Imaging core facilities and drug-screening labs keep asking us for the same thing: put a plate in on Friday, come back on Monday to sharp pictures of the same living cells. I'd like us to build them a closed, automated inverted microscope, 120 a year. Aim for €38,000 each in parts and labour, and no more than €60,000 in all for tooling the outside.

It takes a standard microplate (127.76 x 85.48 mm) or a holder of that footprint, up to 1 kg, handed over at the front. Cells stay at 37 °C and 90% humidity, with CO2 from a 6 mm hose. It must return to a cell within 2 µm and reach the next well, 9 mm on, in half a second. It has to use our four objectives: 5x, two 20x and a 50x water lens, thread M27 x 0.75, 45 mm parfocal. All but the 5x have a correction collar, to be set with the machine shut. We want each at half, single and double magnification, on a C-mount camera, with dyes lit from 385 to 625 nm. Users want to add a drug without taking the plate out. A spilled plate, 30 ml, mustn't reach the lenses, and nothing may trap a finger.

It stands on the labs' 900 x 750 mm damped tables, under 780 mm high and 150 kg. Four people carry it; whatever they hold may come off afterwards, but must bear four times the weight (IEC 61010-1). Supply is 230 V, 350 W, IP20. Boards and pumps get changed on site without touching the optics, and an add-on housing should be able to dock on the left end later. We mill, turn, bend sheet and assemble ourselves; suppliers do moulding, forging, castings, formed plastics, printing, rubber, glass, plating and boards.

---

**What a weekend with living cells asks for**

Three needs pull against each other: warm, wet air round the plate, optics that stay put to a micron, and a plate that comes out to the user. At 37 °C and 90% humidity the dew point is about 35 °C, so every cold surface in the chamber will drip. The load cases are 10 N on the tray, a stalled motor against its stop, and the lift: 136 kg x 9.81 x 4 / 2 = 2670 N on each of two handles.

**Choices that set the layout**

| Question | Chosen | Alternative, and why it loses |
|---|---|---|
| Getting the plate out | The stage carries it out: 300 mm front to back, 140 mm across | A separate drawer adds a rail, a motor and a hand-over |
| Focusing | Lift the lenses, 18 mm | Lifting the stage moves the wet plate and two axes |
| Lens turret | Axis tilted 20° | Upright, all four noses stand level under the tray; tilted, the opposite seat is 2 x 45 x sin 20° = 31 mm lower |
| Current to the lenses | Slip ring | Leads would twist through the turret's 285° |
| Frame | Aluminium castings | The base's deck alone in steel adds 581 x 556 x 18 mm x 5.17 g/cm³ = 30 kg: 166 kg in all |
| Large covers | Formed ABS | Injection moulds for four covers of this size would use up the tool money |

**Returning to the same cell**

Both stage axes have 10 x 2 ball screws, preloaded size 15 rails and 10 nm scales. At 50 mm/s a screw turns at 1500 rpm. At standstill the 0.42 N m motor gives 2π x 0.42 x 0.9 / 0.002 = 1190 N; I count on 300 N at speed. The 10 N payload hangs 168 mm ahead of the beam's middle. That is 1.7 N m, or 38 N on the front and on the rear pair of carriages, 44 mm apart, against 4.61 kN for one carriage.

The objective takes the middle, so the long screw runs beside the guides and its drag yaws the beam. I estimate up to 30 µrad, which over 168 mm is 5 µm at the plate's middle. Two scales, 243 mm apart, therefore measure the long axis: their mean gives position, their difference gives yaw, and the short axis corrects it.

Focus uses a 10 x 1 screw behind a 3:1 belt. It lifts about 5 kg, 50 N, and is rated at 400 N. Its lead angle, under 2°, holds the load unpowered.

**Four lenses at three magnifications**

At standstill the turret's motor gives 0.26 x 150/18 = 2.2 N m. Leaving the sprung detent takes, without friction, 14 N x 0.7 x 0.064 m = 0.6 N m. A thin four-point bearing, 100 x 116 mm, carries the wheel. Small geared motors in the lens casings turn the correction collars: 0.02 x 76/16 = 0.095 N m.

Below, a sliding changer holds the 0.5x, 1x and 2x optics. A wheel of five splitter cubes follows, then one of seven emission filters. Seven LEDs cover 385 to 625 nm.

**Warm, wet and spilled**

Roof and floor are heated separately, with a 5 mm acetal frame between them. The floor is held at 38 °C, over the dew point, and rests at the stand on epoxy glass washers; three steel pillars carry the rest. Rails and screws in the chamber are stainless, and the stage motors are sealed.

Under the plate lies a sump with a silicone membrane that seals on the lens's nose. Its lip stands 4 mm high: at 5 mm the 5x in focus would stop 0.2 mm short of it, at 4 mm it presses in by 5 - 4 - 0.2 = 0.8 mm. Beside the clamp, and less 770 mm² for its rounded corners, the sump holds (164 x 212 - 770 - π x 51²) x 4.25 mm = 110 ml.

At the ends of its scan the plate overhangs the sump by up to 16 mm, so the sump's plate is screwed down in a bead of silicone sealant, and no drip beside it creeps under. With the lens lowered, a drip straight over the lip's 11.5 mm opening would fall through. The controller therefore first lowers a 20x or 50x lens out of the tray's window, to 13 mm of its lift, where it still fills the lip; the 5x stays in focus, under the tray. Then it sends the tray 75 mm to the right, where its edge is 75 - 58 = 17 mm from the opening's middle, and brings it back once the next lens fills the lip. That adds up to (75 + 31.5) / 50 = 2.1 s each way to a lens change.

For dosing, the condenser slides 70 mm aside and a pipette guide takes its place under a hatch. The condenser's 76 mm opening, 83 mm over the cells, lights them at NA 0.41.

**Fingers at the door**

The shutter runs at half current. Two safety edges, one on the door's track and one over the gate, cut all twelve motor drivers without a processor. While shutter or hatch is open, the stage runs at a tenth of its current, 120 N, and stops as soon as its scale lags.

Under the open hatch the condenser's slide could catch a finger with up to 60 N. The hatch's sensor therefore cuts that motor's driver, again without a processor, and the pipette guide takes its place before the hatch is opened. What still coasts is 0.9 kg at 40 mm/s: 0.9 x 0.04² / 2 = 0.0007 J, and with the rotor I estimate 0.003 J.

**Handles**

A 20 x 4 mm tube has a section modulus of 684 mm³. I estimate 182 N m in mid-grip: 266 MPa. S355 yields at 355 MPa, stainless 304 at about 205, so it is S355, chrome plated.

**How the pieces are made**

| Pieces | Material | Process, and what it asks |
|---|---|---|
| Base, stand, bridge | A356 | Sand cast with 2° draft, milled where things seat |
| Stage, focus and optics | 6061-T6 | Milled from plate or turned; anodised |
| Four shaped covers; flat lids | ABS, 4 mm | Formed over a tool and trimmed; routed |
| Bay frames, hatch, lugs | PA12 | Sintered: no tools for many shapes that follow the skin |
| Left and rear panels, plinth | DC01 | Laser cut, bent |
| Handle tube and bar | S355 | Bent; laser cut; welded |
| Posts and pillars | 11SMnPb30 hexagon | Sawn, tapped |
| Collar gears, pinions | Brass C360 | Turned, hobbed |
| Detent ring | Stainless 420 | Laser cut, hardened |
| Membrane | Silicone | Moulded |

Money goes into tools only for the shaped covers, the castings and the membrane. Motors, rails, screws, scales, lenses, cameras, pumps, slip ring and the 320 W supply are bought.

**Leads and hoses**

Flat cables to the stage roll in a loop on a trough over the long screw. The lens leads enter the turret through its slip ring. Water comes up through the sump in a fixed pipe. 24 V loads and 5 V sensors have plugs of different families, so that neither fits the other's socket.

**Building and servicing it**

Base, stand and focus drive come first, then the lower optics, turret, table and stage, chamber, electronics, covers, and handles last. Dowels in a hole and a slot locate stand, table and chamber lid. The lid lifts off with light unit and overview camera, so membrane and lenses are changed from above. The driver and controller boards, the supply and the pumps come out through a 485 x 240 mm opening on the left. The climate board hangs above it, inside the left panel.

**Check against the brief**

| Target | Verdict |
|---|---|
| 900 x 750 mm table, under 780 mm high | Met with the hatch shut: 710 x 649 x 700 mm with handles off; 944 mm wide with them. Open, the hatch reaches about 800 mm: the labs must be asked if 780 mm binds then |
| 150 kg | To be weighed: 136 kg leaves 14 kg for the missing humidifier, valve and sensors |
| Four times the weight | To be tested; tube margin 1.3; welds, bar, blocks and screws are still to be worked out |
| 1 kg, standard plate | Met: 38 N against 4.61 kN, and 0.6 mm of room round the plate; the focus reaches wells up to 3.8 mm over the plate's feet |
| Sharp from Friday to Monday | To be tested: a focus sensor follows the plate; the lens's use of water has to be worked out against one bottle |
| Return within 2 µm | To be tested; relies on the yaw correction |
| Next well in 0.5 s | To be tested: 0.18 s at full speed, plus ramps and settling |
| 37 °C, 90%, CO2 | Temperature to be tested; humidity and CO2 missed: nothing here makes or measures them, so the gas must arrive wet and mixed. A humidifier, a CO2 valve and a sensor for each must be added, and their power worked out: 350 - 347 leaves 3 W. The model below has none of these, nor a docking housing; humidity, CO2, the spill, the magnifications and the costing hold up its release |
| Our objectives and C-mount | Thread, 45 mm and 1"-32 C-mount met as drawn; the casings, made for 28 mm barrels, must be checked against the lenses' drawings |
| Collars set with the machine shut | To be tested |
| Half, single, double magnification | Not shown: the tube lens is 200 mm, but objectives with this thread and 45 mm are commonly rated for 165 mm, and would magnify 200/165 = 1.2 times too much; their rating must set it. The turret's 24 mm bore stops down wider pupils, and at 0.5x the limit is 25/2 = 12.5 mm: a 5x/0.35 fills 2 x 33 x 0.35 = 23 mm, so relay, cubes, tube lens and the openings between them must grow |
| 385 to 625 nm | Met by the seven LEDs |
| Adding a drug | Met with a slim pipette, under 10.5 mm thick over its last 106 mm; the open hatch switches off the fluorescence LEDs and the condenser's slide |
| 30 ml spill | Missed: a drip can wet the front glass of the lens in the lip, which must be wiped, and the labs have to say whether that will do. That the lip, the sealed sump and the tray's standing aside keep the other lenses dry is to be tested |
| No trapped finger | To be tested, at gate, shutter and hatch |
| 230 V, 350 W | To be tested: 13 A x 24 V / 0.9 = 347 W |
| IP20 | To be tested, with hatch and shutter shut |
| Boards and pumps changed on site | To be tested: the pumps lie deep behind the opening, and the climate board sits above it; what a hand can't reach must move |
| Docking on the left | To be tested: two flanges on two tapping screws each can locate a housing, not carry it; it would hide the bottles and the service cover. It must hang on the base, from the four threads that the left handle leaves free, swing clear of both, and when docked leave the fans their air, which comes in through that cover |
| €38,000 each, €60,000 tooling | Not costed; suppliers' quotes for 120 a year and our own hours are needed before release |

Two more trade-offs are mine. NA 0.41 suits the 5x lens but is under the aperture of the 20x and 50x lenses, the price of a condenser that clears a plate. And the right cover comes off only after its handle.

design.py (build123d, millimetres) builds the pieces and their assembly, and ends with product, the parts list, where each made piece names the folder of its shop programs. Its other words: bodies: what moves as one, the first standing still; joins: how the copies of a body hold; joints: a tree, each at 0 in the pose drawn; stops: copies that meet at the end of a range; couples: gears, screws, belts and cables; followers: pushed along until they touch; cables: drawn only; order: each copy with the way it comes from, and how far; show: about six seconds of the product at work; bends: pressed aside as the other moves; carries: the load of its use; yearly: how many are made in a year; spec: the ratings, loads, sizes and flows of such a product; drives: what moves each axis; tools: tool points with their payload. Part 1 of 7:

FILE: design.py
import contextlib
import functools
import math

from build123d import *

# Pieces that occur once are drawn about the middle of the footprint; shared pieces about their own seat.

UP, DOWN, EAST, WEST, NORTH, SOUTH = (0, 0, 1), (0, 0, -1), (1, 0, 0), (-1, 0, 0), (0, 1, 0), (0, -1, 0)
HERE = Location()
LOW, HIGH = (Align.CENTER, Align.CENTER, Align.MIN), (Align.CENTER, Align.CENTER, Align.MAX)
PITCH = {3: 0.5, 4: 0.7, 5: 0.8, 6: 1, 8: 1.25, 12: 1.75, 25.4: 25.4 / 32}
CLEARANCE = {3: 3.4, 4: 4.5, 5: 5.5, 6: 6.6, 8: 9}
COUNTERBORE = {3: 6.2, 4: 8.2, 5: 10.2, 6: 11, 8: 15}
LEAD_IN = 0.5
EDGE_BREAK = 0.3  # cut edges that a hand meets; not drawn
BOND = 0.1  # glue line
FIT = 0.02  # a reamed hole is this much under a pressed pin, or over a sliding one
SLOT_PLAY = 0.5  # the second dowel of a pair stands in a slot along their line, with this much room each way
NIP = 0.3  # a bearing's ring stands this far out of its seat, so that the cap clamps it at any width
DRAFT = 2


def frame(origin, x_dir=EAST, z_dir=UP):
    return Plane(origin, x_dir=x_dir, z_dir=z_dir).location


def point(place, p):
    return tuple((place * Pos(*p)).position)


def heading(place, way):
    return tuple(Vector(point(place, way)) - place.position)


def grid(xs, ys, zs):
    return [(x, y, z) for x in xs for y in ys for z in zs]


def ring_of(r, angles, z=0):
    return [(r * math.cos(math.radians(a)), r * math.sin(math.radians(a)), z) for a in angles]


def block(x0, x1, y0, y1, z0, z1, mode=Mode.ADD):
    with Locations((x0, y0, z0)):
        Box(x1 - x0, y1 - y0, z1 - z0, align=Align.MIN, mode=mode)


def bore(points, d, depth, way=UP, lead_in=0):
    """Holes from points on a face that looks along way."""
    with Locations(*[Plane(p, z_dir=way).location for p in points]):
        Cylinder(d / 2, depth, align=HIGH, mode=Mode.SUBTRACT)
        if lead_in:
            Cone(d / 2, d / 2 + lead_in, lead_in, align=HIGH, mode=Mode.SUBTRACT)


def oblong(x0, x1, y0, y1, r, mode=Mode.ADD):
    with Locations(((x0 + x1) / 2, (y0 + y1) / 2)):
        RectangleRounded(x1 - x0, y1 - y0, r, mode=mode)


def outline(*corners):
    """A sketch through corners (x, y) or (x, y, radius)."""
    with BuildSketch() as shape:
        Polygon(*[c[:2] for c in corners], align=None)
        for x, y, r in (c for c in corners if len(c) == 3):
            fillet(shape.vertices().sort_by_distance((x, y, 0))[0], r)
    return shape.sketch if shape.face().normal_at().Z > 0 else Sketch([-shape.face()])


def turned(*corners):
    """The half section through corners (r, z), to be revolved about z."""
    return Plane.XZ * outline(*corners)


class Screws:
    """Like screws at points on the tapped piece's face. way leads from there to the heads, grip is what they clamp."""

    def __init__(self, d, length, grip, points, way=UP, head="Cap", black=False):
        self.d, self.length, self.grip, self.points, self.way, self.head, self.black = d, length, grip, points, way, head, black

    def at(self, *places):
        return Screws(self.d, self.length, self.grip, [point(place, p) for place in places for p in self.points], heading(places[0], self.way), self.head, self.black)

    def raised(self, by):
        return [tuple(Vector(p) + Vector(self.way) * by) for p in self.points]

    def tap(self, through=0):
        if self.head == "Tapping":
            bore(self.points, 3.1, self.length - self.grip + 2, self.way)
        else:
            bore(self.points, self.d, through or math.ceil(self.length - self.grip + 1.5 * PITCH[self.d]), self.way)

    def clear(self, thick=0, play=0):
        """With play, the piece can be set that far each way before its screws are tightened."""
        bore(self.raised(self.grip), self.d + 2 * play if play else CLEARANCE[round(self.d)], self.grip, self.way)
        if thick:
            bore(self.raised(thick), COUNTERBORE[round(self.d)], thick - self.grip, self.way)

    def clinch(self):
        bore(self.points, CLINCH[0], PANEL_T, self.way)

    def threads(self, depth):
        return [thread(self.d, a, b) for a, b in zip(self.points, self.raised(-depth))]


def thread(d, start, end, pitch=None, male=False):
    return {"male": male, "d": d, "pitch": pitch or PITCH[d], "from": list(start), "to": list(end)}


# ---------------------------------------------------------------- sizes of the skin
WALL, SEAM = 4, 2  # formed covers, and the gap between two
RIM_BEVEL = 2.5  # along the top edges of the two lower covers
FRONT, REAR, RIGHT, HEIGHT = -320, 320, 355, 700
LEFT, DOCK = -322, -355  # the covers end at LEFT, the docking flange at DOCK
CORNER = 130  # plan radius of the front right corner
CORNER_X, CORNER_Y = RIGHT - CORNER, FRONT + CORNER
CORNER_SEAM = 30  # x + y along the upright seam in that corner
SIDE_BOW = 6000  # plan radius of the right side
BELLY_Z, BELLY_R = 365, 2100  # front and side bulge furthest here
KNEE_Z, HEM_Z = 80, 38  # the covers turn inward between these
TUCK_Z, TUCK_FRONT, TUCK_RIGHT, TUCK_CORNER = 28, -290, 298, 88  # where that turn would end, just under the hem
CROWN_R, CROWN_X, CROWN_Y, CROWN_Z, BROW_R = 2400, -90, -50, 702, 30  # the domed top and its edge
CREASE_Z, SHOULDER_Y, SHOULDER_Z, SHOULDER_R = 588, -230, 650, 28  # the low left shoulder
FLANK_X, FLANK_R, EDGE_R = 6, 40, 9  # the hump's 45 degree flank, its foot and its rim
MAIN_SEAM_Z, SILL_Z = 403, 460
LID_X, LID_Y, HUMP_Y = -66, -202, -84  # seams on top
STEP_Y = (72, 131)  # the right cover steps up between these
BAND_Z, BAND_STEP_Z, STRIP_Z = 499, 441, 387  # the display's opening
SHIELD_TIP_Z = 274
GREY_FRONT = [(314, SHIELD_TIP_Z), (278, 286), (234, 316), (194, 358), (165, 405), (146, 459), (123, 527), (108, 598), (102, 655), (102, 710)]  # x, z
GREY_SIDE = [(-284, SHIELD_TIP_Z), (-262, 281), (-234, 306), (-197, 352), (-162, 405), (-134, 460), (-107, 541), (-88, 625), (HUMP_Y, 665), (HUMP_Y, 710)]  # y, z
JAMB_FRONT = [(170, 455), (143, 565), (125, 710)]  # x, z of the bay's opening
JAMB_SIDE = [(-155, 455), (-127, 555), (-106, 710)]  # y, z
REVEAL, SILL_W, LIP, LIP_T = 22, 18, 12, 8  # depth of the bay's frame, width of the sill, bonding lips
JAMB_R = 2.5  # the rounded rim of the bay's frame and sill
BAY_FLOOR_Z, BAY_WALL_Z = 455, 497
BAY_WALL_X, BAY_WALL_LEAN = 160, 11.5  # at the sill's height; degrees
DOOR_Y, DOOR_Z, DOOR_T, DOOR_BEVEL, DOOR_GAP = -100, 482.5, 5, 1.5, 2.5
DOOR_BACKING = (108, 152, 636, 1, 2.5)  # a web of the frame shuts the bay behind the door's slanted corner: from and to x, its lower edge, gap and thickness
HATCH = (56, 184, 2, 126)
HATCH_NOTCH = (16, 22, 72)  # for a gloved finger: how deep, and from and to y
HATCH_PIVOT_Y, HATCH_BARREL, HATCH_PIN, HATCH_OPEN = 118, 6, 3, 95.5
HATCH_PIN_SLIT = 2.6  # the hinge pins' seats are open toward the cover, narrower than the pins, and take the adhesive from there
VENT_X, VENTS_Y = (-35, -26), [(-60, 55), (105, 220)]
FRAME_SLANT = 20  # the two halves of the bay's frame are sintered at this slant
HUMP_TILT = 23  # the hump cover is drawn and trimmed along this slant
DISPLAY = Plane((0, FRONT + WALL + 1.5, 380), x_dir=EAST, z_dir=(0, -math.cos(math.radians(2.1)), math.sin(math.radians(2.1))))
BAND = (-319, -48, 26, 124)
SCREEN_AT, SCREEN = (-190.5, 70.5), (77, 57)
LAMP_AT = (-246, 95)
GRIP_BEVEL = 1.5
PANEL_T, CLINCH = 2, (5.4, 7.9, 2)  # left and rear panel, and the shank, body and height of their clinch nuts
SERVICE, SERVICE_LAP = (-215, 270, 90, 330), 18  # y and z of the opening through which boards, supply and pumps are changed
VENTS, FILTER_MAT = (-42, 154), (320, 112, 8)  # y and z of the middle of its air inlet, and the mat that keeps dust and light out
WELL, WELL_DEPTH, WELL_WALL, WELL_LIP = (-80, 52, 373, 575), 62, 3, 48  # y and z of the bottles' well in the left side; behind its lip it holds a whole bottle's spill
DOCK_SET, DOCK_W = 7, 22
DOCK_DIMPLES, DOCK_DIMPLE = [(-338, 564), (-342, 399)], (9, 3)  # x and z on the upper flange's front; diameter and depth

# ---------------------------------------------------------------- sizes of the frame
BASE_X, BASE_Y, BASE_R, BASE_CORNER = 290.5, 278, 12, 68
BASE_Z, DECK_Z, DECK_T, BASE_WALL, RIB = 8, 62, 18, 14, 12
SPOT_Z = DECK_Z - DECK_T + 2  # spot faces for the screws of the stand and the nuts of the feet
RIBS_X, RIBS_Y = (-185, -40, 150), (-100, 90)
FOOT_THREAD, FEET = 12, [(-240, -228), (222, -212), (-240, 228), (240, 140)]
PORT_W, PORT_TOP = 64, 42  # a spanner reaches each foot and its lock nut through the base's wall; the plinth hides the front two, a cover the right one
PORT_R = 1  # on the jambs of the rear port, which stands open
PORTS = [(x - PORT_W / 2, x + PORT_W / 2, *sorted(math.copysign(v, y) for v in (BASE_Y - 34, BASE_Y + 10))) for x, y in FEET[:3]] + [(BASE_X - 34, BASE_X + 10, FEET[3][1] - PORT_W / 2, FEET[3][1] + PORT_W / 2)]
FOOT_NUT = (18, 10.8)
PLINTH_T, PLINTH_Z, PLINTH_END = 2, (4, 44), (-240, -195)
BUTTON_AT = (115, -BASE_Y - PLINTH_T, 21)
BUTTON_D, BUTTON_WAY = 16, (115, -128, DECK_Z)
STAND = (-10, 290, 175, BASE_Y)
STAND_FACE, STAND_END, STAND_SIDE = 20, 20, 14  # wall thicknesses
STAND_DOWELS, TABLE_DOWELS = [(30, 186), (250, 186)], [(20, 186), (260, 186)]
STAND_DOWEL, STAND_DOWEL_ROOM = 6, 12  # diameter, and depth of the seats that slide over them
TABLE_Z, TABLE_T = 481, 20
TABLE_LOW = TABLE_Z - TABLE_T
TABLE = [(-156, -172, 10), (-54, -172, 10), (-54, -94, 10), (338, -94, 10), (338, 125, 100), (322, 318, 10), (-156, 318, 10)]
TABLE_OPENING = (92, 238, -52, 132, 40)
TABLE_RELIEF = (256, 8)  # its underside is cut back so far to the right, and so deep, for the objectives that wait
TABLE_PAD = (8.4, 36, 3)  # the heated table stands on four washers of epoxy glass, clear of the stand
FLOOR_HEATER = (200, 34, 6)  # four strips under the table hold the chamber's floor at 38 C, over the dew point, so that scales and rails stay dry
FLOOR_HEATERS = [frame((x, y, TABLE_LOW), way, DOWN) for x, y, way in ((-30, -70, WEST), (-40, 190, SOUTH), (280, 55, NORTH), (160, 299, WEST))]  # x toward the lead
FLOOR_PROBE = frame((60, -10, TABLE_LOW), EAST, DOWN)
TABLE_PILLARS = [(-100, -130), (268, -70), (-100, 200)]
PILLAR_SHIM = (8.4, 30, 1)  # peeled to each pillar's gap once the table is screwed to the stand
HOOD = (-134, 318, -92, 316)  # the bridge, which is also the climate chamber
HOOD_WALL, ROOF_Z, ROOF_T, HOOD_LUG = 8, 578, 12, 13
BREAK_T = 5  # a frame of acetal under the bridge: roof and floor are heated each by itself
HOOD_Z = TABLE_Z + BREAK_T
HOOD_LUGS = [(-144, -20), (-144, 240), (327, -40), (327, 110)]
HOOD_LID, HOOD_LID_R, HOOD_LID_LAP, HOOD_LID_Z = (8, 272, -8, 158), 12, 11, ROOF_Z - 6  # through this opening in the roof the chamber is wiped, and membrane and objectives are changed
TRAY_GATE, SCREW_GATE, CABLE_GATE = (178, 302, 565), (-114, -70, 525), (84, 120, 548)  # notches in its walls: from, to, top
GATE_LEADS = {"heater": (89, 542, 4), "blower": (94.5, 545, 1.5), "left scale": (98.5, 536, 1.5), "right scale": (102.5, 538.5, 1.5), "short motor": (106.5, 541, 1.5),
              "short scale": (110.5, 543.5, 1.5), "probe": (114.5, 546, 1.5)}  # y, z and thickness in the cable gate
TROUGH, TROUGH_POST_L, LOOP_X = (-123, -80, -60, 298), 50, (-116, -82)  # the stage's leads roll in a loop on this shelf, over the long screw
THRESHOLD, GASKET_T = (6, 15), 4  # soft foam with a slippery face: the door wipes it down to 3, against 5 N of drag
TRACK, TRACK_PLAY = (140, 326, DOOR_Y - 8, 466, 488), 0.1  # the door's lower guide: from and to x, its front, its sole and the top of its lip
SAFETY_EDGE, EDGE_FOOT = (176, 7.5, 8), (170, 2.5, 3)  # its foot is pushed into a slot of the track
GATE_EDGE = (120, *SAFETY_EDGE[1:])  # a second one is the gate's lintel: a finger on the tray's bracket is lifted against it
GATE_EDGE_AT = frame((sum(TRAY_GATE[:2]) / 2, HOOD[2] + GATE_EDGE[1] / 2, TRAY_GATE[2]), EAST, DOWN)
GATE_EDGE_LEAD = (TRAY_GATE[0] + 6, HOOD[2] + 4)
APERTURE = 30
LOW_POST_Z, HIGH_POST_Z, LUG_T = 365, 520, 10
WASHER, SMALL_WASHER = (6.4, 18, 1.6), (4.3, 9, 0.8)  # ISO 7093 on sintered lugs, ISO 7089 on motor brackets
LUG_PLAY, BRACKET_PLAY = 1.1, 0.75  # to set the covers' seams, the couplings' line and the belt's tension
PEG_PLAY = 0.35  # round a printed peg in a printed hole
COVER_PIN, COVER_PIN_IN = (6, 16), 8  # where no driver reaches, a cover is set on a pin or slid under a shoulder screw
FRONT_POST_Y, LOW_POSTS_X, HIGH_POSTS_X, FRONT_FEET_X = -262, (-220, 100), (-275, 30), (-160, 60)
SIDE_POST = (272, CORNER_Y + 20)
SIDE_POSTS_TURN = (0.4, 3.1)  # degrees along the bow
CORNER_POSTS = [(215, -250), (258, -214)]
HANDLE_Y, HANDLE_HALF, HANDLE_BLOCK_Y = 18, 205, 184
HANDLE_D, HANDLE_WALL, HANDLE_BEND, HANDLE_X, HANDLE_OUT, HANDLE_Z = 20, 4, 34, 360, 462, 112  # each handle is proved at four times its share, 2670 N (IEC 61010-1)
BAR_Z, BAR_T, BAR_BEVEL, BAR_SINK = 32, 12, 2, 17.92  # ISO 10642 M8
PILLAR_AF, DECK_PILLAR_AF, POST_AF, STUD_IN = 35, 25, 20, 11

# ---------------------------------------------------------------- sizes of the axes
AXIS_X, AXIS_Y = 135, 40  # the optical axis
Y_RANGE, X_RANGE, FOCUS_RANGE = (-250, 50), (-35, 105), (0, 18)  # the focus reaches wells 3.8 over a plate's feet; under a lower plate the focus sensor stops it, and the plate is free to lift
TURRET_RANGE = (-15, 270)  # turned back, the water lens takes the membrane's lip along and leans toward the channel in it
CHANGER_PITCH, SWAP_TRAVEL, DOOR_TRAVEL = 45, 70, 160
RAIL_W, RAIL_H, RAIL_PITCH = 15, 10, 40  # miniature profile rail, size 15
CARRIAGE_L, CARRIAGE_W, CARRIAGE_H = 42, 32, 16
PIN_D, PIN_L, PIN_IN = 4, 20, 6  # the sliders' stops, and the turret carrier's dowels
DOWEL_L, DATUM_IN = 10, 6.5  # the first rail of each pair is laid against two dowels
STOP_D, STOP_L, STOP_IN, STOP_SIDE = 6, 24, 12, 12  # hardened: they bear the stalled motors of stage and focus
MOTOR_S, MOTOR_HOLES, MOTOR_PILOT, MOTOR_SHAFT, SHAFT_D = 42.3, 31, 22, 24, 5  # NEMA 17
BIG_MOTOR, SMALL_MOTOR = 40, 34
SCREW_H = 28  # every feed screw runs this far over its seat
SCREW_D, JOURNAL_D, JOURNAL_L, DRIVE_END_D, DRIVE_END_L = 10, 8, 24, 6, 12
NUT_D, NUT_L, NUT_FLANGE = 18, 28, 5
FIXED_BLOCK, FLOATING_BLOCK, BEARING_CAP_T = (-14, 4), (-4, 6), 3  # from the screw's shoulder at that end
BRACKET_T, MOTOR_GAP, FOOT_T = 12, 64, 10
Y_RAIL_L, X_RAIL_L, CHANGER_RAIL_L, SHORT_RAIL_L = 386, 230, 150, 110
Y_SCREW_L, X_SCREW_L, FOCUS_SCREW_L, SHORT_LEAD_L, LONG_LEAD_L = 354, 262, 75, 150, 220
Y_RAILS_X, Y_RAIL_Y = (52, 288), 111
Y_SCALES_X = (15, 258)  # one on each side of the optical axis: their mean is the sample's y, their difference the beam's yaw, which the short axis takes out
Y_DRIVE = frame((-92, -100, TABLE_Z), NORTH)
BEAM = (-56, 306, AXIS_Y + 128, AXIS_Y + 214)
BEAM_Y, BEAM_LOW, BEAM_T = (BEAM[2] + BEAM[3]) / 2, TABLE_Z + CARRIAGE_H, 14
BEAM_Z = BEAM_LOW + BEAM_T
X_RAIL_X, X_RAIL_SPAN = 170, 27
X_DRIVE = frame((34, BEAM_Y, BEAM_Z))
PAIR, SLIDE_TOP, SLIDE_NOSE = 22, 41, 49  # carriages from a slide's middle; its top; its face for the nut
X_SLIDE = frame((AXIS_X, BEAM_Y, BEAM_Z))
NUT_BLOCK_T, NUT_BLOCK_END = 21, 32
BEAM_DOWELS, BEAM_DOWEL = grid((-49, 24), [BEAM[2] + 9], [BEAM_LOW]), (6, 16)  # they pass the long screw's thrust into the beam
TRAY, TRAY_T = (-58, 58, -71, 124), 10
TRAY_AT = Pos(AXIS_X, AXIS_Y + 3, BEAM_LOW)
PLATE = (85.48, 127.76, 14.35)  # ANSI/SLAS microplate, 96 wells at 9 mm
WELL_Z, GLASS_T = 1, 0.17  # the cells lie this high over its feet, on glass this thick
PLATE_R, PLATE_PLAY = 3.2, 0.6
FRAME_BODY, FRAME_LEDGE, FRAME_FLANGE, FRAME_PLAY = (94, 134), 1.2, 3, 0.04
FRAME_TOP = TRAY_T + FRAME_FLANGE
DATUM_R, DATUMS_Y = 10, (-45, 45)  # two pads on the pocket's right side, and one in the middle of its front
FUNNEL, FUNNEL_ANGLE = 1.5, 30  # lead-in of both pockets
GRIP, GRIP_Z, GRIP_RIB = 50, 3.6, 2.5  # finger wells, down to the plate's skirt; they bare its barcode too
PLATE_CORNER = Location((PLATE_R - PLATE[0] / 2, PLATE[1] / 2 - PLATE_R, 0), (0, 0, 135)) * Pos(PLATE_R, 0)  # rear left, x outward
LEAF_T, LEAF_W, LEAF_SLOPE, LEAF_TIP = 0.3, 7, 20, (-1, 2.2)  # drawn free: the plate bends it back by 1, at 4 N
LEAF_BAY, FRAME_EAR = point(PLATE_CORNER, (1.6, 0, 0))[:2], 7  # the ear round the spring's bay keys the frame in the tray
POST_Y, POST_X, POST_D, POST_H, POST_SPIGOT = 78, 30, 12, 13, 8
PIVOT_H, LEVER_T, LEVER_HEEL, LEVER_BACK = 8, 4, 5.5, 4.2
LEVER_PIN, LEVER_PIN_L = 4, 10  # it stays inside the round post, which the frame is lifted over
DISC_SPRING, DISC_GAP = (4.2, 8, 0.4), 0.45  # 0.6 high when free; its 210 N hold the lever by friction against the pad
PAD, PAD_X, PAD_SINK = (4, 2), 9.3, 1.7  # each lever, laid flat, squeezes a rubber pad of the frame by 0.3
DRAIN = (72, 246, -72, 150)
SUMP = (DRAIN[0] + 5, DRAIN[1] - 5, DRAIN[2] + 5, DRAIN[3] - 5, 30)  # it holds 110 ml, over three plates' medium, before the water reaches the membrane's lip
DRAIN_T, MEMBRANE_D, MEMBRANE_SINK, NOSE_HOLE = 15, 80, 6.5, 68
CLAMP_D, CLAMP_T, CLAMP_NOTCH = 102, 3, (6, 2)  # water leaves the ring by its front notch, the feed hose lies in the rear one
MEMBRANE_T, MEMBRANE_RIM, LEDGE = 0.5, 1.25, 1  # the clamp lands on the ledge, and so squeezes the rim by a fifth
BARB_AT, WET_SENSOR_AT, DRAIN_SLOPE = (AXIS_X, -42), (AXIS_X + 15, -42), 3
LIP_R, LIP_Z, LIP_D = 7, 4, 2.5  # low enough for the 5x, which in focus lifts it by 0.8; the lip seals on the objective's nose and rises with it, its crest 0.4 over the front lens: the channel fills and empties that pool
FEED_END, FEED_BORE, CANNULA = 30, 1.2, (0.9, 1.3, 10)
FEED_Y, FEED_PIPE, FEED_PIPE_BEND, FEED_PIPE_LEGS = 124, (1.5, 0.25), 3, (28, 24)  # the feed comes up through the sump in a bonded pipe
MEMBRANE_AT = Pos(AXIS_X, AXIS_Y, TABLE_Z + DRAIN_T - MEMBRANE_SINK)
TURRET_TILT, TURRET_R, SEAT_Z = 20, 45, 439
TURRET = Location((AXIS_X + TURRET_R * math.cos(math.radians(TURRET_TILT)), AXIS_Y, SEAT_Z - TURRET_R * math.sin(math.radians(TURRET_TILT))), (0, TURRET_TILT, 0))
SEATS = [Rot(0, 0, 90 * k) * Location((-TURRET_R, 0, 0), (0, -TURRET_TILT, 0)) for k in range(4)]
TURRET_TEETH, TURRET_PINION, TURRET_GEAR_Z = 150, 18, (-26, -18)  # module 1
RACE, RACE_Z = (100, 116), (-40, -32)
CARRIER_LOW, CARRIER_TOP, CARRIER_FLANGE, CARRIER_REAR = -46, RACE_Z[1] - NIP, 20, 94
RETAINER_T, TURRET_CLAMP_T = 2, 3
DETENT_R, DETENT_TURN, DETENT_T, DETENT_SLOT = 64, 30, 1.5, (8, 2)  # a sprung ball drops between a slot's edges at each objective, and centres the turret within its gear's backlash
PLUNGER, BALL_D, BALL_STROKE, PLUNGER_GAP = (6, 14), 3.5, 1, 0.4
PLUNGER_AT = Rot(0, 0, DETENT_TURN) * Pos(DETENT_R, 0, TURRET_GEAR_Z[0] - DETENT_T - PLUNGER_GAP)
BALL_IN = BALL_STROKE - PLUNGER_GAP - (BALL_D - math.sqrt(BALL_D**2 - DETENT_SLOT[1] ** 2)) / 2  # how far it is pressed while it lies in a slot
DETENT_DOWELS = ring_of(57.5, (DETENT_TURN + 45, DETENT_TURN + 225), TURRET_GEAR_Z[0])
TURRET_MOTOR = Pos(-(TURRET_TEETH + TURRET_PINION) / 2, 0, CARRIER_LOW)
OBJECTIVE_THREAD, PARFOCAL, CASING_D, CASING_H, BARREL_D, COLLAR_D = 27, 45, 62, 30, 28, 32  # M27 x 0.75
COLLAR_TEETH, COLLAR_PINION, COLLAR_MODULE, COLLAR_Z = 76, 16, 0.5, (20, 24)
COLLAR_SHAFT = 3
CONTACT_RING, CONTACT_GAP = (BARREL_D + 2, CASING_D - 2.2, 1), 0.4  # six round tracks under each casing meet sprung pins in its seat at any angle: an objective is screwed in without a lead
CONTACT_BLOCK, LEAD_HOLE = (12.9, 7), 5.5
SLIP_RING, SLIP_SHAFT, SLIP_FLATS = (15.5, 26), (8, 6), 6  # diameter and length of its capsule, which turns with the turret, and of its hollow shaft, which stands still
SLIP_RING_Z, SLIP_SHOULDER, LEAD_WELL = -24, (14, 2), 26  # the capsule is bonded against a shoulder of this bore and height; the leads gather in the well over it
SLIP_ARM_AT = Location((0, 0, CARRIER_LOW), (0, 0, -60))  # x along the arm, clear of the light's way and of a driver on the carrier's screws
SLIP_RING_AT = SLIP_ARM_AT * Pos(0, 0, SLIP_RING_Z - SLIP_RING[1] - CARRIER_LOW)
SLIP_ARM_L, SLIP_ARM_W, SLIP_ARM_T, SLIP_ARM_FOOT = 66, 14, 4, (14, 26, 9)
SLIP_ARM_PEG, SLIP_ARM_PLAY = (4, 2.5), 0.2  # the play, round the peg and beside the flats, keeps side load off the slip ring's bearings
OBJECTIVE_LEAD, SLIP_CLIP, SLIP_CLIP_DROP = 1.5, (36, 46), 17  # a slit lug under the arm grips the four standing leads, two by two
IN_FOCUS = BEAM_LOW + FRAME_LEDGE + WELL_Z - SEAT_Z - PARFOCAL
LIP_FILLED = 13  # here the 20x and 50x lenses fill the membrane's lip, its crest still 0.4 under the tray, and wait while the tray goes aside and until it is back; the 5x waits in focus
COLLAR_MOTOR_X = (COLLAR_TEETH + COLLAR_PINION) * COLLAR_MODULE / 2
WORKING_DISTANCE = {"50x": 0.84, "20x high": 0.76, "20x long": 2.2, "5x": 5.1}
FOCUS_X, FOCUS_RAIL_SPAN, FOCUS_SLIDE_Z, FOCUS_RAIL_Z, BELT_SPAN = 177, 40, 390, 400, 99.2
FOCUS_SLIDE = frame((FOCUS_X, STAND[2], FOCUS_SLIDE_Z), UP, SOUTH)
FOCUS_DRIVE = frame((FOCUS_X, STAND[2], 322), UP, SOUTH)
PULLEYS = (60, 20)  # GT2
LOWER_DECK_Z, UPPER_DECK_Z, SHELF_T = 184, 268, 12
DECK_PILLARS = [(-10, -62), (-10, 122), (248, -28), (248, 115)]
DECK_RIGHT, DECK_FRONT, DECK_REAR = 263, -44, 137
CHANGER = frame((AXIS_X, AXIS_Y + 55, UPPER_DECK_Z))
SWAP = frame((AXIS_X, AXIS_Y + 82, ROOF_Z))
SHUTTER = frame((40, -50, ROOF_Z))
LEAD_MOTOR_X, SHUTTER_MOTOR_X, ARM_T = -91, -128, 8
CELL_D, CELL_L, CELL_FLANGE, LENS_D, LENS_T = 36, 46, (42, 4), 30, 7
FOCAL_LENGTHS = {"Tube lens": 200, "Converging lens": 75, "Diverging lens": -37.5, "Relay exit lens": 60}
FIELD_LENS = (250, 25, 4)  # focal length, diameter and thickness: it images the LEDs into the objective's pupil (Koehler)
RELAY_LENSES = {"Relay entry lens": (30, 25), "Relay field lens": (-15, 20)}  # focal length and diameter; with the exit lens they halve, and image the objective's pupil into the splitter cube
CONDENSER, CONDENSER_CLEAR, CONDENSER_Z = (50, 80, 24), 76, ROOF_Z + 4.5  # focal length, diameter and thickness; 83 over the cells it lights them at NA 0.41
LIGHT_D, WINDOW, SEPTUM_D = 84, (80, 3), 12  # the pipette passes a slit septum in the heated window
MAGNET, KEEPER = (6, 3), (6, 2)
SPLITTER_R, SPLITTERS, CUBE = 46, 5, (34, 32)
SPLITTER_AT = Pos(AXIS_X + SPLITTER_R, AXIS_Y, LOWER_DECK_Z - SHELF_T)
SPLITTER_Z = (15, 20)  # the disc, over the motor's face
LED_BEAM_Z, LEDS_X, LED_BOX = 208, [-86 + 28 * k for k in range(7)], (-112, 108, AXIS_Y - 20, AXIS_Y + 20, LOWER_DECK_Z, 226)
CAMERA_BEAM_Z, EMISSION_R, EMISSION_PLACES, FILTER_D = 118, 33, 7, 25
FILTER_THREAD, FILTER_CELL, FILTER_PORT_D = 25.4, (27.5, 5), 36  # 1"-32: each filter is screwed out through a plugged port beside the camera
EMISSION = frame((62, AXIS_Y - EMISSION_R, CAMERA_BEAM_Z), NORTH, WEST)  # on the motor's face, x toward the beam, y down
HOUSING_T, HOUSING_HALF, CAMERA_PLATE_T, ADAPTER_L, ADAPTER_D, ADAPTER_FLANGE = 24, 53, 8, 20.5, 24, 4
C_MOUNT = (25.4, PITCH[25.4])  # 1"-32, flange distance 17.526
OVERVIEW_AT, GAS_AT, HUMP_LUG_AT = (243, 21, ROOF_Z), (-70, 100, ROOF_Z), (297, 50, ROOF_Z)
OVERVIEW_LAMP, OVERVIEW_LAMP_LEAD = (18, 56, 4), (OVERVIEW_AT[0], OVERVIEW_AT[1] - 22)  # a ring under the lid, round the overview camera's lens
PROBE_AT = Pos(TRAY[0] + 6, TRAY[3] - 7, TRAY_T)  # in the tray, which is as warm as the plate
HEATER, HEATER_AT = (180, 120), frame((60, 235, ROOF_Z - ROOF_T), EAST, DOWN)  # under the roof's foam
BLOWER, BLOWER_AT = (40, 10), frame((-98, 235, ROOF_Z - ROOF_T), EAST, DOWN)  # blows along the heater, and stirs the chamber's air
SHEET_T, E_TRAY, E_TRAY_Z = 1.5, (-273, -127, -232, 302), DECK_Z + 20
BOARD, BOARD_HOLES, BOARD_T, STANDOFF_L = (120, 70), (112, 62), 1.6, 8
BOARDS_AT = [Pos(-200, -184 + 76 * k, E_TRAY_Z + STANDOFF_L) for k in range(4)]  # three drivers, then the controller
MOTOR_SOCKETS, SENSOR_SOCKETS = ([(-36 + 24 * k, y) for k in range(4)] for y in (29, -29))
POWER_SOCKET, BUS_SOCKET = (-53, -8), (54, -8)
CONTROL_SOCKETS = {name: (-45 + 15 * (k % 7), 29 if k < 7 else -29) for k, name in enumerate(
    ["heater", "upper fan", "lower fan", "objective heaters", "light", "feed pump", "drain pump", "button", "display", "lamp", "hatch", "probe", "reader", "focus sensor"])}
CONTROL_SOCKETS |= {"LEDs": (54, 14), "blower": (-54, 14), "gate edge": (1, -8), "safety edge": (11, -8), "trigger": (22, -8)}
CLIMATE_AT = frame((LEFT + STANDOFF_L, 190, 440), NORTH, EAST)  # inside the left panel
CLIMATE_SOCKETS = {name: (-36 + 15 * k, 29) for k, name in enumerate([*[f"floor heater {n + 1}" for n in range(len(FLOOR_HEATERS))], "window heater", "overview lamp"])}
CLIMATE_SOCKETS |= {"floor probe": (15, -29), "wet sensor": (30, -29)}
SUPPLY, SUPPLY_AT = (215, 115, 30), frame((-200, 192, E_TRAY_Z + SHEET_T), NORTH)
RACK, RACK_H, PUMPS_X, PUMP_Z = (-70, 90, -180, -150), 90, (-35, 55), 118
BOTTLE_D, HOSE_Z, LEVELS_Z = 60, 550, (12, 97)  # the sensors feel the water bottle run low, and the waste bottle fill
WELL_X = (LEFT + PANEL_T, LEFT + PANEL_T + WELL_DEPTH + 2 * WELL_WALL)
BOTTLES_AT = [Pos(sum(WELL_X) / 2, y, WELL[2]) for y in (WELL[0] + BOTTLE_D / 2 + 2, WELL[1] - BOTTLE_D / 2 - 2)]
LEVEL_SENSORS = [frame((WELL_X[1], seat.position.Y, WELL[2] + z), NORTH, EAST) for seat, z in zip(BOTTLES_AT, LEVELS_Z)]
FAN_S, FANS_AT, INLET_AT, SOCKETS_AT, GAS_PORT_AT = 92, [(-215, 190), (-215, 310)], (-70, 135), [(-70, 205 + 40 * k) for k in range(4)], (-150, 560)


def rear(x, z):
    """A seat on the outside of the rear panel."""
    return frame((x, REAR, z), WEST, NORTH)


INLET_STUD, SUPPLY_STUD, PANEL_STUD = *[frame((x, REAR, 110), EAST, SOUTH) for x in (-110, -130)], frame((LEFT, 300, 150), SOUTH, EAST)  # earth, on rear and left panel
PANEL_POST_L = REAR - PANEL_T - STAND[3]


def along_bow(turn):
    return Pos(RIGHT - SIDE_BOW, CORNER_Y) * Rot(0, 0, turn) * Pos(SIDE_BOW - RIGHT, -CORNER_Y)


def on_screw(x):
    """From a drive's seat to a round piece on its screw's axis."""
    return Location((x, 0, SCREW_H), (0, 90, 0))


def rail_screws(length):
    count = (length - 10) // RAIL_PITCH + 1
    return Screws(3, 12, 5.5, [((k - (count - 1) / 2) * RAIL_PITCH, 0, 0) for k in range(count)])


def stops(low, high, d=STOP_D, side=STOP_SIDE):
    """Two pins beside a rail, which carriages meet at low and high."""
    return [(low - (CARRIAGE_L + d) / 2, side, 0), (high + (CARRIAGE_L + d) / 2, side, 0)]


def datum_pins(length, seat):
    return [point(seat, (s * (length / 2 - 20), -(RAIL_W + PIN_D) / 2, 0)) for s in (-1, 1)]


def slider_stops(name):
    seat, _, half, *_ = SLIDERS[name]
    return [point(seat, p) for p in stops(-half, half, PIN_D, -STOP_SIDE)]


def home_sensor(name):
    """The carriage's steel body comes abreast of its coil, in the half away from the cable, 3 before the stop."""
    seat, _, half, *_ = SLIDERS[name]
    return seat * Pos(half + SENSOR_AHEAD, SENSOR_SIDE)


# ---------------------------------------------------------------- where guides, drives and screws stand
Y_RAILS = [frame((x, Y_RAIL_Y, TABLE_Z), NORTH) for x in Y_RAILS_X]
Y_CARRIAGES = [[frame((x, BEAM_Y + s * PAIR, TABLE_Z), NORTH) for s in (-1, 1)] for x in Y_RAILS_X]
Y_STOPS = grid([-78], (BEAM[2] + Y_RANGE[0] - STOP_D / 2, BEAM[2] + NUT_BLOCK_T + Y_RANGE[1] + STOP_D / 2), [TABLE_Z])
X_RAILS = [frame((X_RAIL_X, BEAM_Y + s * X_RAIL_SPAN, BEAM_Z)) for s in (-1, 1)]
X_CARRIAGES = [[Pos(k * PAIR, s * X_RAIL_SPAN) for k in (-1, 1)] for s in (-1, 1)]  # from the slide
X_STOPS = [point(X_SLIDE * Pos(0, -X_RAIL_SPAN), p) for p in stops(X_RANGE[0] - PAIR, X_RANGE[1] + PAIR)]
FOCUS_RAILS = [FOCUS_SLIDE * Pos(FOCUS_RAIL_Z - FOCUS_SLIDE_Z, s * FOCUS_RAIL_SPAN) for s in (-1, 1)]
FOCUS_CARRIAGES = [[Pos(k * PAIR, s * FOCUS_RAIL_SPAN) for k in (-1, 1)] for s in (-1, 1)]
FOCUS_STOPS = [point(FOCUS_SLIDE * Pos(0, -FOCUS_RAIL_SPAN), p) for p in stops(FOCUS_RANGE[0] - PAIR, FOCUS_RANGE[1] + PAIR)]
FOCUS_MOTOR = FOCUS_DRIVE * Pos(-18, BELT_SPAN) * Rot(0, 0, 180)
# seat, rail, half of the travel, where the slider stands, motor's face, screw
SLIDERS = {"changer": (CHANGER, CHANGER_RAIL_L, CHANGER_PITCH, 0, LEAD_MOTOR_X, SHORT_LEAD_L), "swap": (SWAP, CHANGER_RAIL_L, SWAP_TRAVEL / 2, SWAP_TRAVEL / 2, LEAD_MOTOR_X, SHORT_LEAD_L),
           "shutter": (SHUTTER, X_RAIL_L, DOOR_TRAVEL / 2, DOOR_TRAVEL / 2, SHUTTER_MOTOR_X, LONG_LEAD_L)}
SENSOR_AHEAD, SENSOR_SIDE = 5, 23
SHAFT_ENCODER, ENCODER_AT = (28, 10), SPLITTER_AT * frame((0, 0, -SMALL_MOTOR), NORTH, DOWN)  # closes the loop round the heavy splitter wheel
EMISSION_SENSOR = EMISSION * Location((-38, 0, 0), (180, 0, 90))
TURRET_SENSOR = frame((0, -58, CARRIER_LOW), NORTH, DOWN)
Y_HEADS = [frame((x, BEAM_Y + y, BEAM_LOW), NORTH, DOWN) for x, y in zip(Y_SCALES_X, (20, 0))]
SLIDE_HEAD = frame((0, 0, CARRIAGE_H), EAST, DOWN)
HANDLES = [Pos(0, HANDLE_Y), Pos(0, HANDLE_Y) * Rot(0, 0, 180)]
HANDLE_BLOCKS = [Pos(BASE_X, s * HANDLE_BLOCK_Y, BASE_Z) for s in (-1, 1)]
POSTS = {"front": [(x, FRONT_POST_Y) for x in LOW_POSTS_X] + CORNER_POSTS, "side": [point(along_bow(t), SIDE_POST)[:2] for t in SIDE_POSTS_TURN], "high": [(x, FRONT_POST_Y) for x in HIGH_POSTS_X]}
SLIDER_HALF = 15
STUDS = [(x, y, DECK_Z) for x, y in TABLE_PILLARS + DECK_PILLARS + sum(POSTS.values(), [])]

CARRIAGE_SCREWS = Screws(3, 10, 6.5, grid((-10, 10), (-12.5, 12.5), [CARRIAGE_H]))
MOTOR_POINTS = grid((-MOTOR_HOLES / 2, MOTOR_HOLES / 2), (-MOTOR_HOLES / 2, MOTOR_HOLES / 2), [0])
MOTOR_SCREWS, SUNK_MOTOR_SCREWS = Screws(3, 16, BRACKET_T, MOTOR_POINTS), Screws(3, 8, 4.5, MOTOR_POINTS)
BRACKET_SCREWS = Screws(4, 20, FOOT_T, grid([BRACKET_T / 2], (-29, 29), [0]))
FIXED_SCREWS = Screws(4, 20, FOOT_T, grid([sum(FIXED_BLOCK) / 2], (-24, 24), [0]))
FLOATING_SCREWS = Screws(4, 20, FOOT_T, grid([sum(FLOATING_BLOCK) / 2], (-24, 24), [0]))
BEARING_CAP_SCREWS = Screws(3, 10, BEARING_CAP_T + NIP, grid([FIXED_BLOCK[0] + NIP], (-12, 12), (SCREW_H - 12, SCREW_H + 12)), WEST, "Button")
NUT_SCREWS = Screws(4, 12, NUT_FLANGE, ring_of(13.5, (60, 120, 240, 300)), DOWN)
LEAD_NUT_SCREWS = Screws(3, 10, 3.5, ring_of(8, (45, 135, 225, 315)), DOWN)
ARM_SCREWS = Screws(4, 16, ARM_T, grid([0], (-11, 11), [SLIDE_TOP]))
SENSOR_SCREW = Screws(3, 12, 6, [(-6, 0, 0)])
HEAD_SCREWS = Screws(3, 12, 7, [(-10, -7.5, 0), (10, 7.5, 0)])
STAND_SCREWS = Screws(8, 35, DECK_Z - SPOT_Z, grid((45, 235), (212, 245), [DECK_Z]), DOWN)
TABLE_SCREWS = Screws(8, 25, 11, grid((85, 195), (215, 255), [TABLE_LOW]))
PILLAR_SCREWS = Screws(8, 25, 11, [(x, y, TABLE_LOW) for x, y in TABLE_PILLARS])
HOOD_SCREWS = Screws(6, 30, BREAK_T + HOOD_LUG, [(x, y, TABLE_Z) for x, y in HOOD_LUGS])
HOOD_LID_SCREWS = Screws(4, 12, ROOF_Z - HOOD_LID_Z, grid((HOOD_LID[0] + 20, HOOD_LID[1] - 20), (HOOD_LID[2] - HOOD_LID_LAP / 2, HOOD_LID[3] + HOOD_LID_LAP / 2), [HOOD_LID_Z]))
HOOD_LID_DOWELS = grid((HOOD_LID[0] - HOOD_LID_LAP / 2, HOOD_LID[1] + HOOD_LID_LAP / 2), [sum(HOOD_LID[2:]) / 2], [HOOD_LID_Z])  # they keep the condenser centred
BLOWER_SCREWS = Screws(3, 12, 5, [(-16, 16, 0), (16, -16, 0)])
TRACK_SCREWS = Screws(4, 16, 9, grid((175, 300), [TABLE[2][1]], [TRACK[3] + 7]), SOUTH, black=True)
TROUGH_SCREWS = Screws(4, 8, SHEET_T, grid([TROUGH[0] + 7], (-40, 70, TROUGH[3] - 7), [TABLE_Z + TROUGH_POST_L]), head="Button")
LEAD_BRACKET_SCREWS = Screws(3, 12, 6, grid((BEAM[0] + 5, BEAM[0] + 15), [BEAM[3] - 9], [BEAM_Z]))
DRAIN_SCREWS = Screws(4, 20, 10, grid((DRAIN[0] + 9, DRAIN[1] - 9), (DRAIN[2] + 9, DRAIN[3] - 9), [TABLE_Z]))  # the plate is laid in a bead of silicone sealant
MEMBRANE_SCREWS = Screws(3, 8, CLAMP_T, ring_of(CLAMP_D / 2 - 5, [45 * (k + 0.5) for k in range(8)], LEDGE), head="Button")  # set with thread sealant
NUT_BLOCK_SCREWS = Screws(5, 20, 8.5, grid((-38, -8, 12), [BEAM[2] + NUT_BLOCK_T / 2], [BEAM_LOW]))
LEAF_SCREW = Screws(3, 4, LEAF_T, [(11.5, 0, FRAME_TOP)], head="Button")
TRAY_SCREWS = Screws(4, 12, 5, grid((-38, 38), [TRAY[3] - 5], [TRAY_T]), DOWN)
TRAY_BRACKET_SCREWS = Screws(4, 12, 5, grid((-PAIR, PAIR), [-44], [32]), SOUTH)
POSTS_AT = [Location((s * POST_X, POST_Y, TRAY_T), (0, 0, 90 + 90 * s)) for s in (-1, 1)]
CARRIER_SCREWS = Screws(6, 30, CARRIER_FLANGE, grid((-20, 62), [CARRIER_REAR], [CARRIER_LOW - 10]), SOUTH)
CARRIER_DOWELS = grid((0, 39), [CARRIER_REAR], [CARRIER_LOW - 10])
RETAINER_SCREWS = Screws(3, 8, RETAINER_T + NIP, ring_of(63, range(0, 360, 60), CARRIER_TOP), head="Button")
TURRET_CLAMP_SCREWS = Screws(3, 8, TURRET_CLAMP_T + NIP, ring_of(38, (45, 135, 225, 315), RACE_Z[0] + NIP), DOWN, "Button")
SLIP_ARM_SCREWS = Screws(3, 16, SLIP_ARM_FOOT[2], grid([SLIP_ARM_L], (-7, 7), [0]), DOWN)
UPPER_DECK_SCREWS = Screws(8, 25, SHELF_T, [(x, y, UPPER_DECK_Z - SHELF_T) for x, y in DECK_PILLARS])
CUBE_PIN, CUBE_PINS, CUBE_MAGNETS = (3, 8), [(-13, -13, 0), (13, 13, 0)], [(-13, 13, 0), (13, -13, 0)]  # turned to the right, a cube lifts off by hand
CUBES_AT = [Rot(0, 0, 360 / SPLITTERS * k) * Pos(-SPLITTER_R, 0, SPLITTER_Z[1]) for k in range(SPLITTERS)]
LED_BOX_SCREWS = Screws(4, 12, 7, grid((-72, 68), [AXIS_Y], [LOWER_DECK_Z]), DOWN)
LED_LID_SCREWS = Screws(3, 6, SHEET_T, grid((LED_BOX[0] + 6, LED_BOX[1] - 6), (AXIS_Y - 15.5, AXIS_Y + 15.5), [LED_BOX[5]]), head="Button")
HEAT_SINK_SCREWS = Screws(3, 12, 6, grid((LED_BOX[0] + 6, LED_BOX[1] - 6), [LED_BOX[3]], [LOWER_DECK_Z + 7]), NORTH)
FOCUS_SENSOR_SCREWS = Screws(4, 12, 7, grid((165, 190), [AXIS_Y], [UPPER_DECK_Z - SHELF_T]))
MIRROR_SCREWS = Screws(4, 20, FOOT_T, grid((AXIS_X + 40, AXIS_X + 54), [AXIS_Y], [DECK_Z]))
MIRROR_BACK, MIRROR_GAP, MIRROR_WALL = frame((AXIS_X + 18, AXIS_Y, CAMERA_BEAM_Z - 7), UP, EAST), 2, 10
MIRROR_PULL = Screws(4, 20, MIRROR_GAP + MIRROR_WALL, [(0, 0, 0)]).at(MIRROR_BACK)  # it draws the mirror's seat onto three set screws, which centre the live image from outside the hood
MIRROR_PUSH, MIRROR_PUSH_L, MIRROR_DIMPLE = [MIRROR_BACK * Pos(p) for p in ring_of(9, (0, 120, 240))], 12, 1
BEAM_HOOD_SCREWS = Screws(4, 10, 3, grid([AXIS_X], (AXIS_Y - 25, AXIS_Y + 25), [DECK_Z]))
HOUSING_SCREWS = Screws(5, 20, FOOT_T, grid([50], (AXIS_Y - EMISSION_R - 61, AXIS_Y - EMISSION_R + 61), [DECK_Z]))
CAMERA_PLATE_SCREWS = Screws(4, 16, CAMERA_PLATE_T, grid((-45, 45), (-45, 45), [HOUSING_T]))
ADAPTER_AT = Pos(EMISSION_R, 0, HOUSING_T + CAMERA_PLATE_T)

OVERVIEW_SCREWS = Screws(3, 10, 3, [(-19, 0, 0), (19, 0, 0)])
DOOR_SCREWS = Screws(4, 12, DOOR_T, grid((70, 114), [DOOR_Y + DOOR_T], [ROOF_Z + SLIDE_TOP + ARM_T / 2]), SOUTH, "Button")
DOOR_DOWELS = grid((80, 104), [DOOR_Y + DOOR_T], [ROOF_Z + SLIDE_TOP + ARM_T / 2])
E_TRAY_POINTS = grid((E_TRAY[0] + 10, E_TRAY[1] - 10), (E_TRAY[2] + 6, 90, 200), [DECK_Z])
E_TRAY_SCREWS = Screws(4, 30, E_TRAY_Z + SHEET_T - DECK_Z, E_TRAY_POINTS, head="Button")
SUPPLY_SCREWS = Screws(4, 8, SHEET_T, grid((-65, 65), (-63.5, 63.5), [0]), head="Button")  # from above, through its ears
BOARD_SCREWS = Screws(3, 6, BOARD_T, grid((-BOARD_HOLES[0] / 2, BOARD_HOLES[0] / 2), (-BOARD_HOLES[1] / 2, BOARD_HOLES[1] / 2), [0]), head="Button")
CLIMATE_STANDOFFS = BOARD_SCREWS.at(CLIMATE_AT).raised(-STANDOFF_L)
RACK_SCREWS = Screws(4, 10, SHEET_T, grid((RACK[0] + 9, RACK[1] - 9), [RACK[2] + 8], [DECK_Z]), head="Button")
PUMPS_AT = [frame((x, RACK[3], PUMP_Z), EAST, NORTH) for x in PUMPS_X]
PUMP_SCREWS = Screws(3, 8, SHEET_T, [(-24, 0, 0), (24, 0, 0)], DOWN, "Button")
PLINTH_SCREWS = Screws(4, 10, PLINTH_T, [(BASE_X, PLINTH_END[1] - 10, 18)], EAST, "Button"), Screws(4, 10, PLINTH_T, [(-BASE_X, PLINTH_END[0] - 10, 18)], WEST, "Button")
HANDLE_BLOCK_SCREWS = Screws(8, 35, 20, grid([0], (-19, 19), [10]), EAST)
BAR_SCREW = Screws(8, 25, BAR_T, [(46, 0, BAR_Z - BASE_Z)], head="Countersunk")
LOW_LUG_SCREW, FOOT_LUG_SCREW = (Screws(6, 20, LUG_T, [(0, FRONT_POST_Y, z)]) for z in (LOW_POST_Z, DECK_Z))
SIDE_LUG_SCREW = Screws(6, 20, LUG_T, [(*SIDE_POST, LOW_POST_Z)])  # on the front side post, under the bay's basin
SIDE_FOOT_SCREWS = Screws(6, 16, 6, grid([BASE_X], (-10, 60), [22]), EAST, "Button", black=True)  # under the hem
SIDE_RIB_SCREWS = Screws(3.9, 13, PANEL_T, [(307, REAR - PANEL_T, 150), (318, REAR - PANEL_T, 390)], NORTH, "Tapping")
END_LUG_SCREWS = Screws(3.9, 13, PANEL_T, grid([LEFT + PANEL_T], [-268], (532, 552)), WEST, "Tapping")
PORT_COVER_SCREWS = Screws(4, 10, PLINTH_T, grid([BASE_X], [PORTS[3][2] - 9], (15, 29)), EAST, "Button", black=True)
CORNER_SCREWS = Screws(6, 20, LUG_T, [(x, y, LOW_POST_Z) for x, y in CORNER_POSTS])
HUMP_SCREWS = Screws(6, 20, LUG_T, grid([-86], (30, 195), [ROOF_Z]))  # under the top lid
LEFT_PANEL_SCREWS = Screws(5, 12, PANEL_T, grid([-281], (-170, -20, 170), [DECK_Z]))
SERVICE_SCREWS = Screws(4, 10, WALL, grid([LEFT], (SERVICE[0] - SERVICE_LAP / 2, SERVICE[1] + SERVICE_LAP / 2), (100, 210, 320)), WEST, "Button")
WELL_SCREWS = Screws(3.9, 13, PANEL_T, grid([WELL_X[0]], (WELL[0] - 8, WELL[1] + 8), (WELL[2] + 12, WELL[3] - 12)), WEST, "Tapping")
REAR_POST_SCREWS = Screws(4, 8, PANEL_T, grid((STAND[0] + STAND_SIDE / 2, STAND[1] - STAND_SIDE / 2), [REAR - PANEL_T], [110]), NORTH, "Button")
REAR_EDGE_SCREWS = Screws(4, 8, PANEL_T, grid([LEFT + 16], [REAR - PANEL_T], (110, 355, 600)), NORTH, "Button")
REAR_TABLE_SCREWS = Screws(4, 10, PANEL_T, grid((-60, 100, 260), [REAR - PANEL_T], [TABLE_LOW + TABLE_T / 2]), NORTH, "Button")
LID_BLOCK_H = 16
LID_BLOCKS = [frame((LEFT + PANEL_T, y, SHOULDER_Z - WALL - BOND), SOUTH) for y in (-150, 220)] + [frame((x, REAR - PANEL_T, SHOULDER_Z - WALL - BOND), WEST) for x in (-260, -105)]
LID_SCREW = Screws(3.9, 13, PANEL_T, [(0, 0, -LID_BLOCK_H / 2 - 2)], SOUTH, "Tapping")
HUMP_RIB_SCREWS = Screws(3.9, 13, PANEL_T, [(60, REAR - PANEL_T, 658), (240, REAR - PANEL_T, 641)], NORTH, "Tapping")
DOCK_SCREWS = [Screws(3.9, 13, PANEL_T, [(LEFT, y, z) for y, z in places], EAST, "Tapping") for places in ([(-289, 135), (-298, 245)], [(-301, 440), (-292, 570)])]
FAN_FLANGE, FAN_GAP, SOCKET_FLANGE, RING_T = 4, 1.5, 3, 0.8
FAN_HOLES = grid((-41.25, 41.25), (-41.25, 41.25), [0])  # each fan hangs on four mounts of silicone, clear of the panel
FLANGE_SCREWS = Screws(3, 10, PANEL_T + SOCKET_FLANGE, grid((-20, 20), [0], [-PANEL_T]), head="Button")  # mains inlet and data sockets
EARTH_SCREW = Screws(4, 10, 2 * RING_T, [(-65, 246, DECK_Z)])
WHEEL_HUB, SET_SCREW_Z = 18, {"splitter": 22, "emission": 19, "pinion": 17}
EMISSION_Z = (10, 15)
KEY_PLUG = Screws(4, 6, 0, [(HOUSING_HALF, 0, SET_SCREW_Z["emission"])], EAST, "Button")  # keeps light out of the hole by which the key reaches the wheel's set screw
EMISSION_MAGNET = Pos(-42, 0, EMISSION_Z[0])
FILTER_PORT = Pos(-EMISSION_R, 0, HOUSING_T + CAMERA_PLATE_T)


# ---------------------------------------------------------------- the skin
def inset(z):
    """How far front and side stand back from the belly at height z."""
    return BELLY_R - math.sqrt(BELLY_R**2 - (z - BELLY_Z) ** 2)


def side_x(y, z):
    return RIGHT - inset(z) - SIDE_BOW + math.sqrt(SIDE_BOW**2 - max(y - CORNER_Y, 0) ** 2)


def crown_z(x, y):
    return CROWN_Z - CROWN_R + math.sqrt(CROWN_R**2 - (x - CROWN_X) ** 2 - (y - CROWN_Y) ** 2)


def levels(w):
    """Front, right, corner radius, bow and height of the tuck and of the knee, w under the surface."""
    knee = KNEE_Z + 0.33 * w
    back = w + inset(knee)
    return (TUCK_FRONT + 1.02 * w, TUCK_RIGHT - 1.25 * w, TUCK_CORNER - w, (8 + 0.8 * w) * SIDE_BOW, TUCK_Z), (FRONT + back, RIGHT - back, CORNER - back, SIDE_BOW - back, knee)


def plan(front, right, corner, bow, z):
    turn = math.asin((REAR + 60 - front - corner) / bow)
    side = [(right - bow * (1 - math.cos(a)), front + corner + bow * math.sin(a)) for a in (0, turn / 2, turn)]
    with BuildSketch(Plane.XY.offset(z)) as level:
        with BuildLine():
            Polyline(side[2], (DOCK - 40, side[2][1]), (DOCK - 40, front), (right - corner, front))
            RadiusArc((right - corner, front), side[0], -corner)
            ThreePointArc(*side)
        make_face()
    return level.sketch


@functools.cache
def dome(w):
    """The bulging body with its domed top, w under the surface."""
    tuck, knee = levels(w)
    r, low, high = CORNER - w, knee[4], HEIGHT + 20
    with BuildSketch() as section:
        with BuildLine():
            ThreePointArc((r - inset(low), low), (r, BELLY_Z), (r - inset(high), high))
            Polyline((r - inset(high), high), (0, high), (0, low), (r - inset(low), low))
        make_face()
    front = Plane((CORNER_X, CORNER_Y, 0), x_dir=SOUTH, z_dir=WEST) * section.sketch
    side = Plane((CORNER_X, CORNER_Y, 0), x_dir=EAST, z_dir=SOUTH) * section.sketch
    with BuildPart() as body:
        extrude(front, amount=CORNER_X - DOCK + 40)
        revolve(front, Axis((CORNER_X, CORNER_Y, 0), UP), 90)
        revolve(side, Axis((RIGHT - SIDE_BOW, CORNER_Y, 0), UP), 6)
        block(DOCK - 40, CORNER_X, CORNER_Y, REAR + 90, low, high)
        loft([plan(*tuck), plan(*knee)], ruled=True)
        split(bisect_by=Plane.XZ.offset(-REAR - 30))
        with Locations((CROWN_X, CROWN_Y, CROWN_Z - CROWN_R)):
            Sphere(CROWN_R - w, rotation=(0, 90, 0), mode=Mode.INTERSECT)
        fillet([e for e in body.faces().filter_by(GeomType.SPHERE).edges() if e.center().X > DOCK - 30 and e.center().Y < REAR + 20], BROW_R - w)
    return body.part


SHOULDER_SLOPE = (SHOULDER_Z - CREASE_Z) / (SHOULDER_Y - FRONT - inset(CREASE_Z))


def shoulder_room(w):
    """All that lies over the left shoulder, seen from the side."""
    sink = w * math.hypot(1, SHOULDER_SLOPE)
    return outline((FRONT - 30, SHOULDER_Z - SHOULDER_SLOPE * (SHOULDER_Y - FRONT + 30) - sink), (SHOULDER_Y + (sink - w) / SHOULDER_SLOPE, SHOULDER_Z - w, max(SHOULDER_R - w, 2)),
                   (REAR + 60, SHOULDER_Z - w), (REAR + 60, HEIGHT + 60), (FRONT - 30, HEIGHT + 60))


@functools.cache
def hull(w):
    """The dome with its left shoulder scooped out. Every cover is cut from it."""
    with BuildPart() as body:
        add(dome(w))
        with BuildPart(mode=Mode.SUBTRACT) as shoulder:
            extrude(Plane.YZ.offset(DOCK - 60) * shoulder_room(w), amount=560)
            split(bisect_by=Plane((FLANK_X + w * math.sqrt(2), 0, HEIGHT), z_dir=(-1, 0, 1)))
            flank = shoulder.faces().filter_by(lambda f: f.normal_at().X > 0.5)[0]
            fillet([e for e in flank.edges() if e.center().Z < SHOULDER_Z + 1 and FRONT - 25 < e.center().Y < REAR + 55], FLANK_R + w)
        fillet([e for e in body.edges(Select.NEW) if e.center().X > DOCK - 30 and e.center().Y < REAR + 20], EDGE_R - w)
    return body.part


def beyond(curve, far):
    """All that lies between a curve and the upright line at far."""
    with BuildSketch() as region:
        with BuildLine():
            Spline(*curve)
            Polyline(curve[-1], (far, curve[-1][1]), (far, curve[0][1]), curve[0])
        make_face()
    return region.sketch


def corner_zone(front, side):
    """The part of the front right corner that two curves bound, one seen from the front and one from the right."""
    with BuildPart() as zone:
        extrude(Plane.XZ * beyond(front, RIGHT + 30), amount=400, both=True)
        extrude(Plane.YZ * beyond(side, FRONT - 30), amount=400, both=True, mode=Mode.INTERSECT)
    return zone.part


@functools.cache
def grey_zone(gap=SEAM):
    """The grey pieces' share of the corner, gap inside the white covers' edges."""
    def moved(curve, way):
        return [(u + way * gap * min((z - SHIELD_TIP_Z) / 90, 1) ** 0.5, z + gap * max(1 - (z - SHIELD_TIP_Z) / 110, 0)) for u, z in curve]
    return corner_zone(moved(GREY_FRONT, 1), moved(GREY_SIDE, -1))
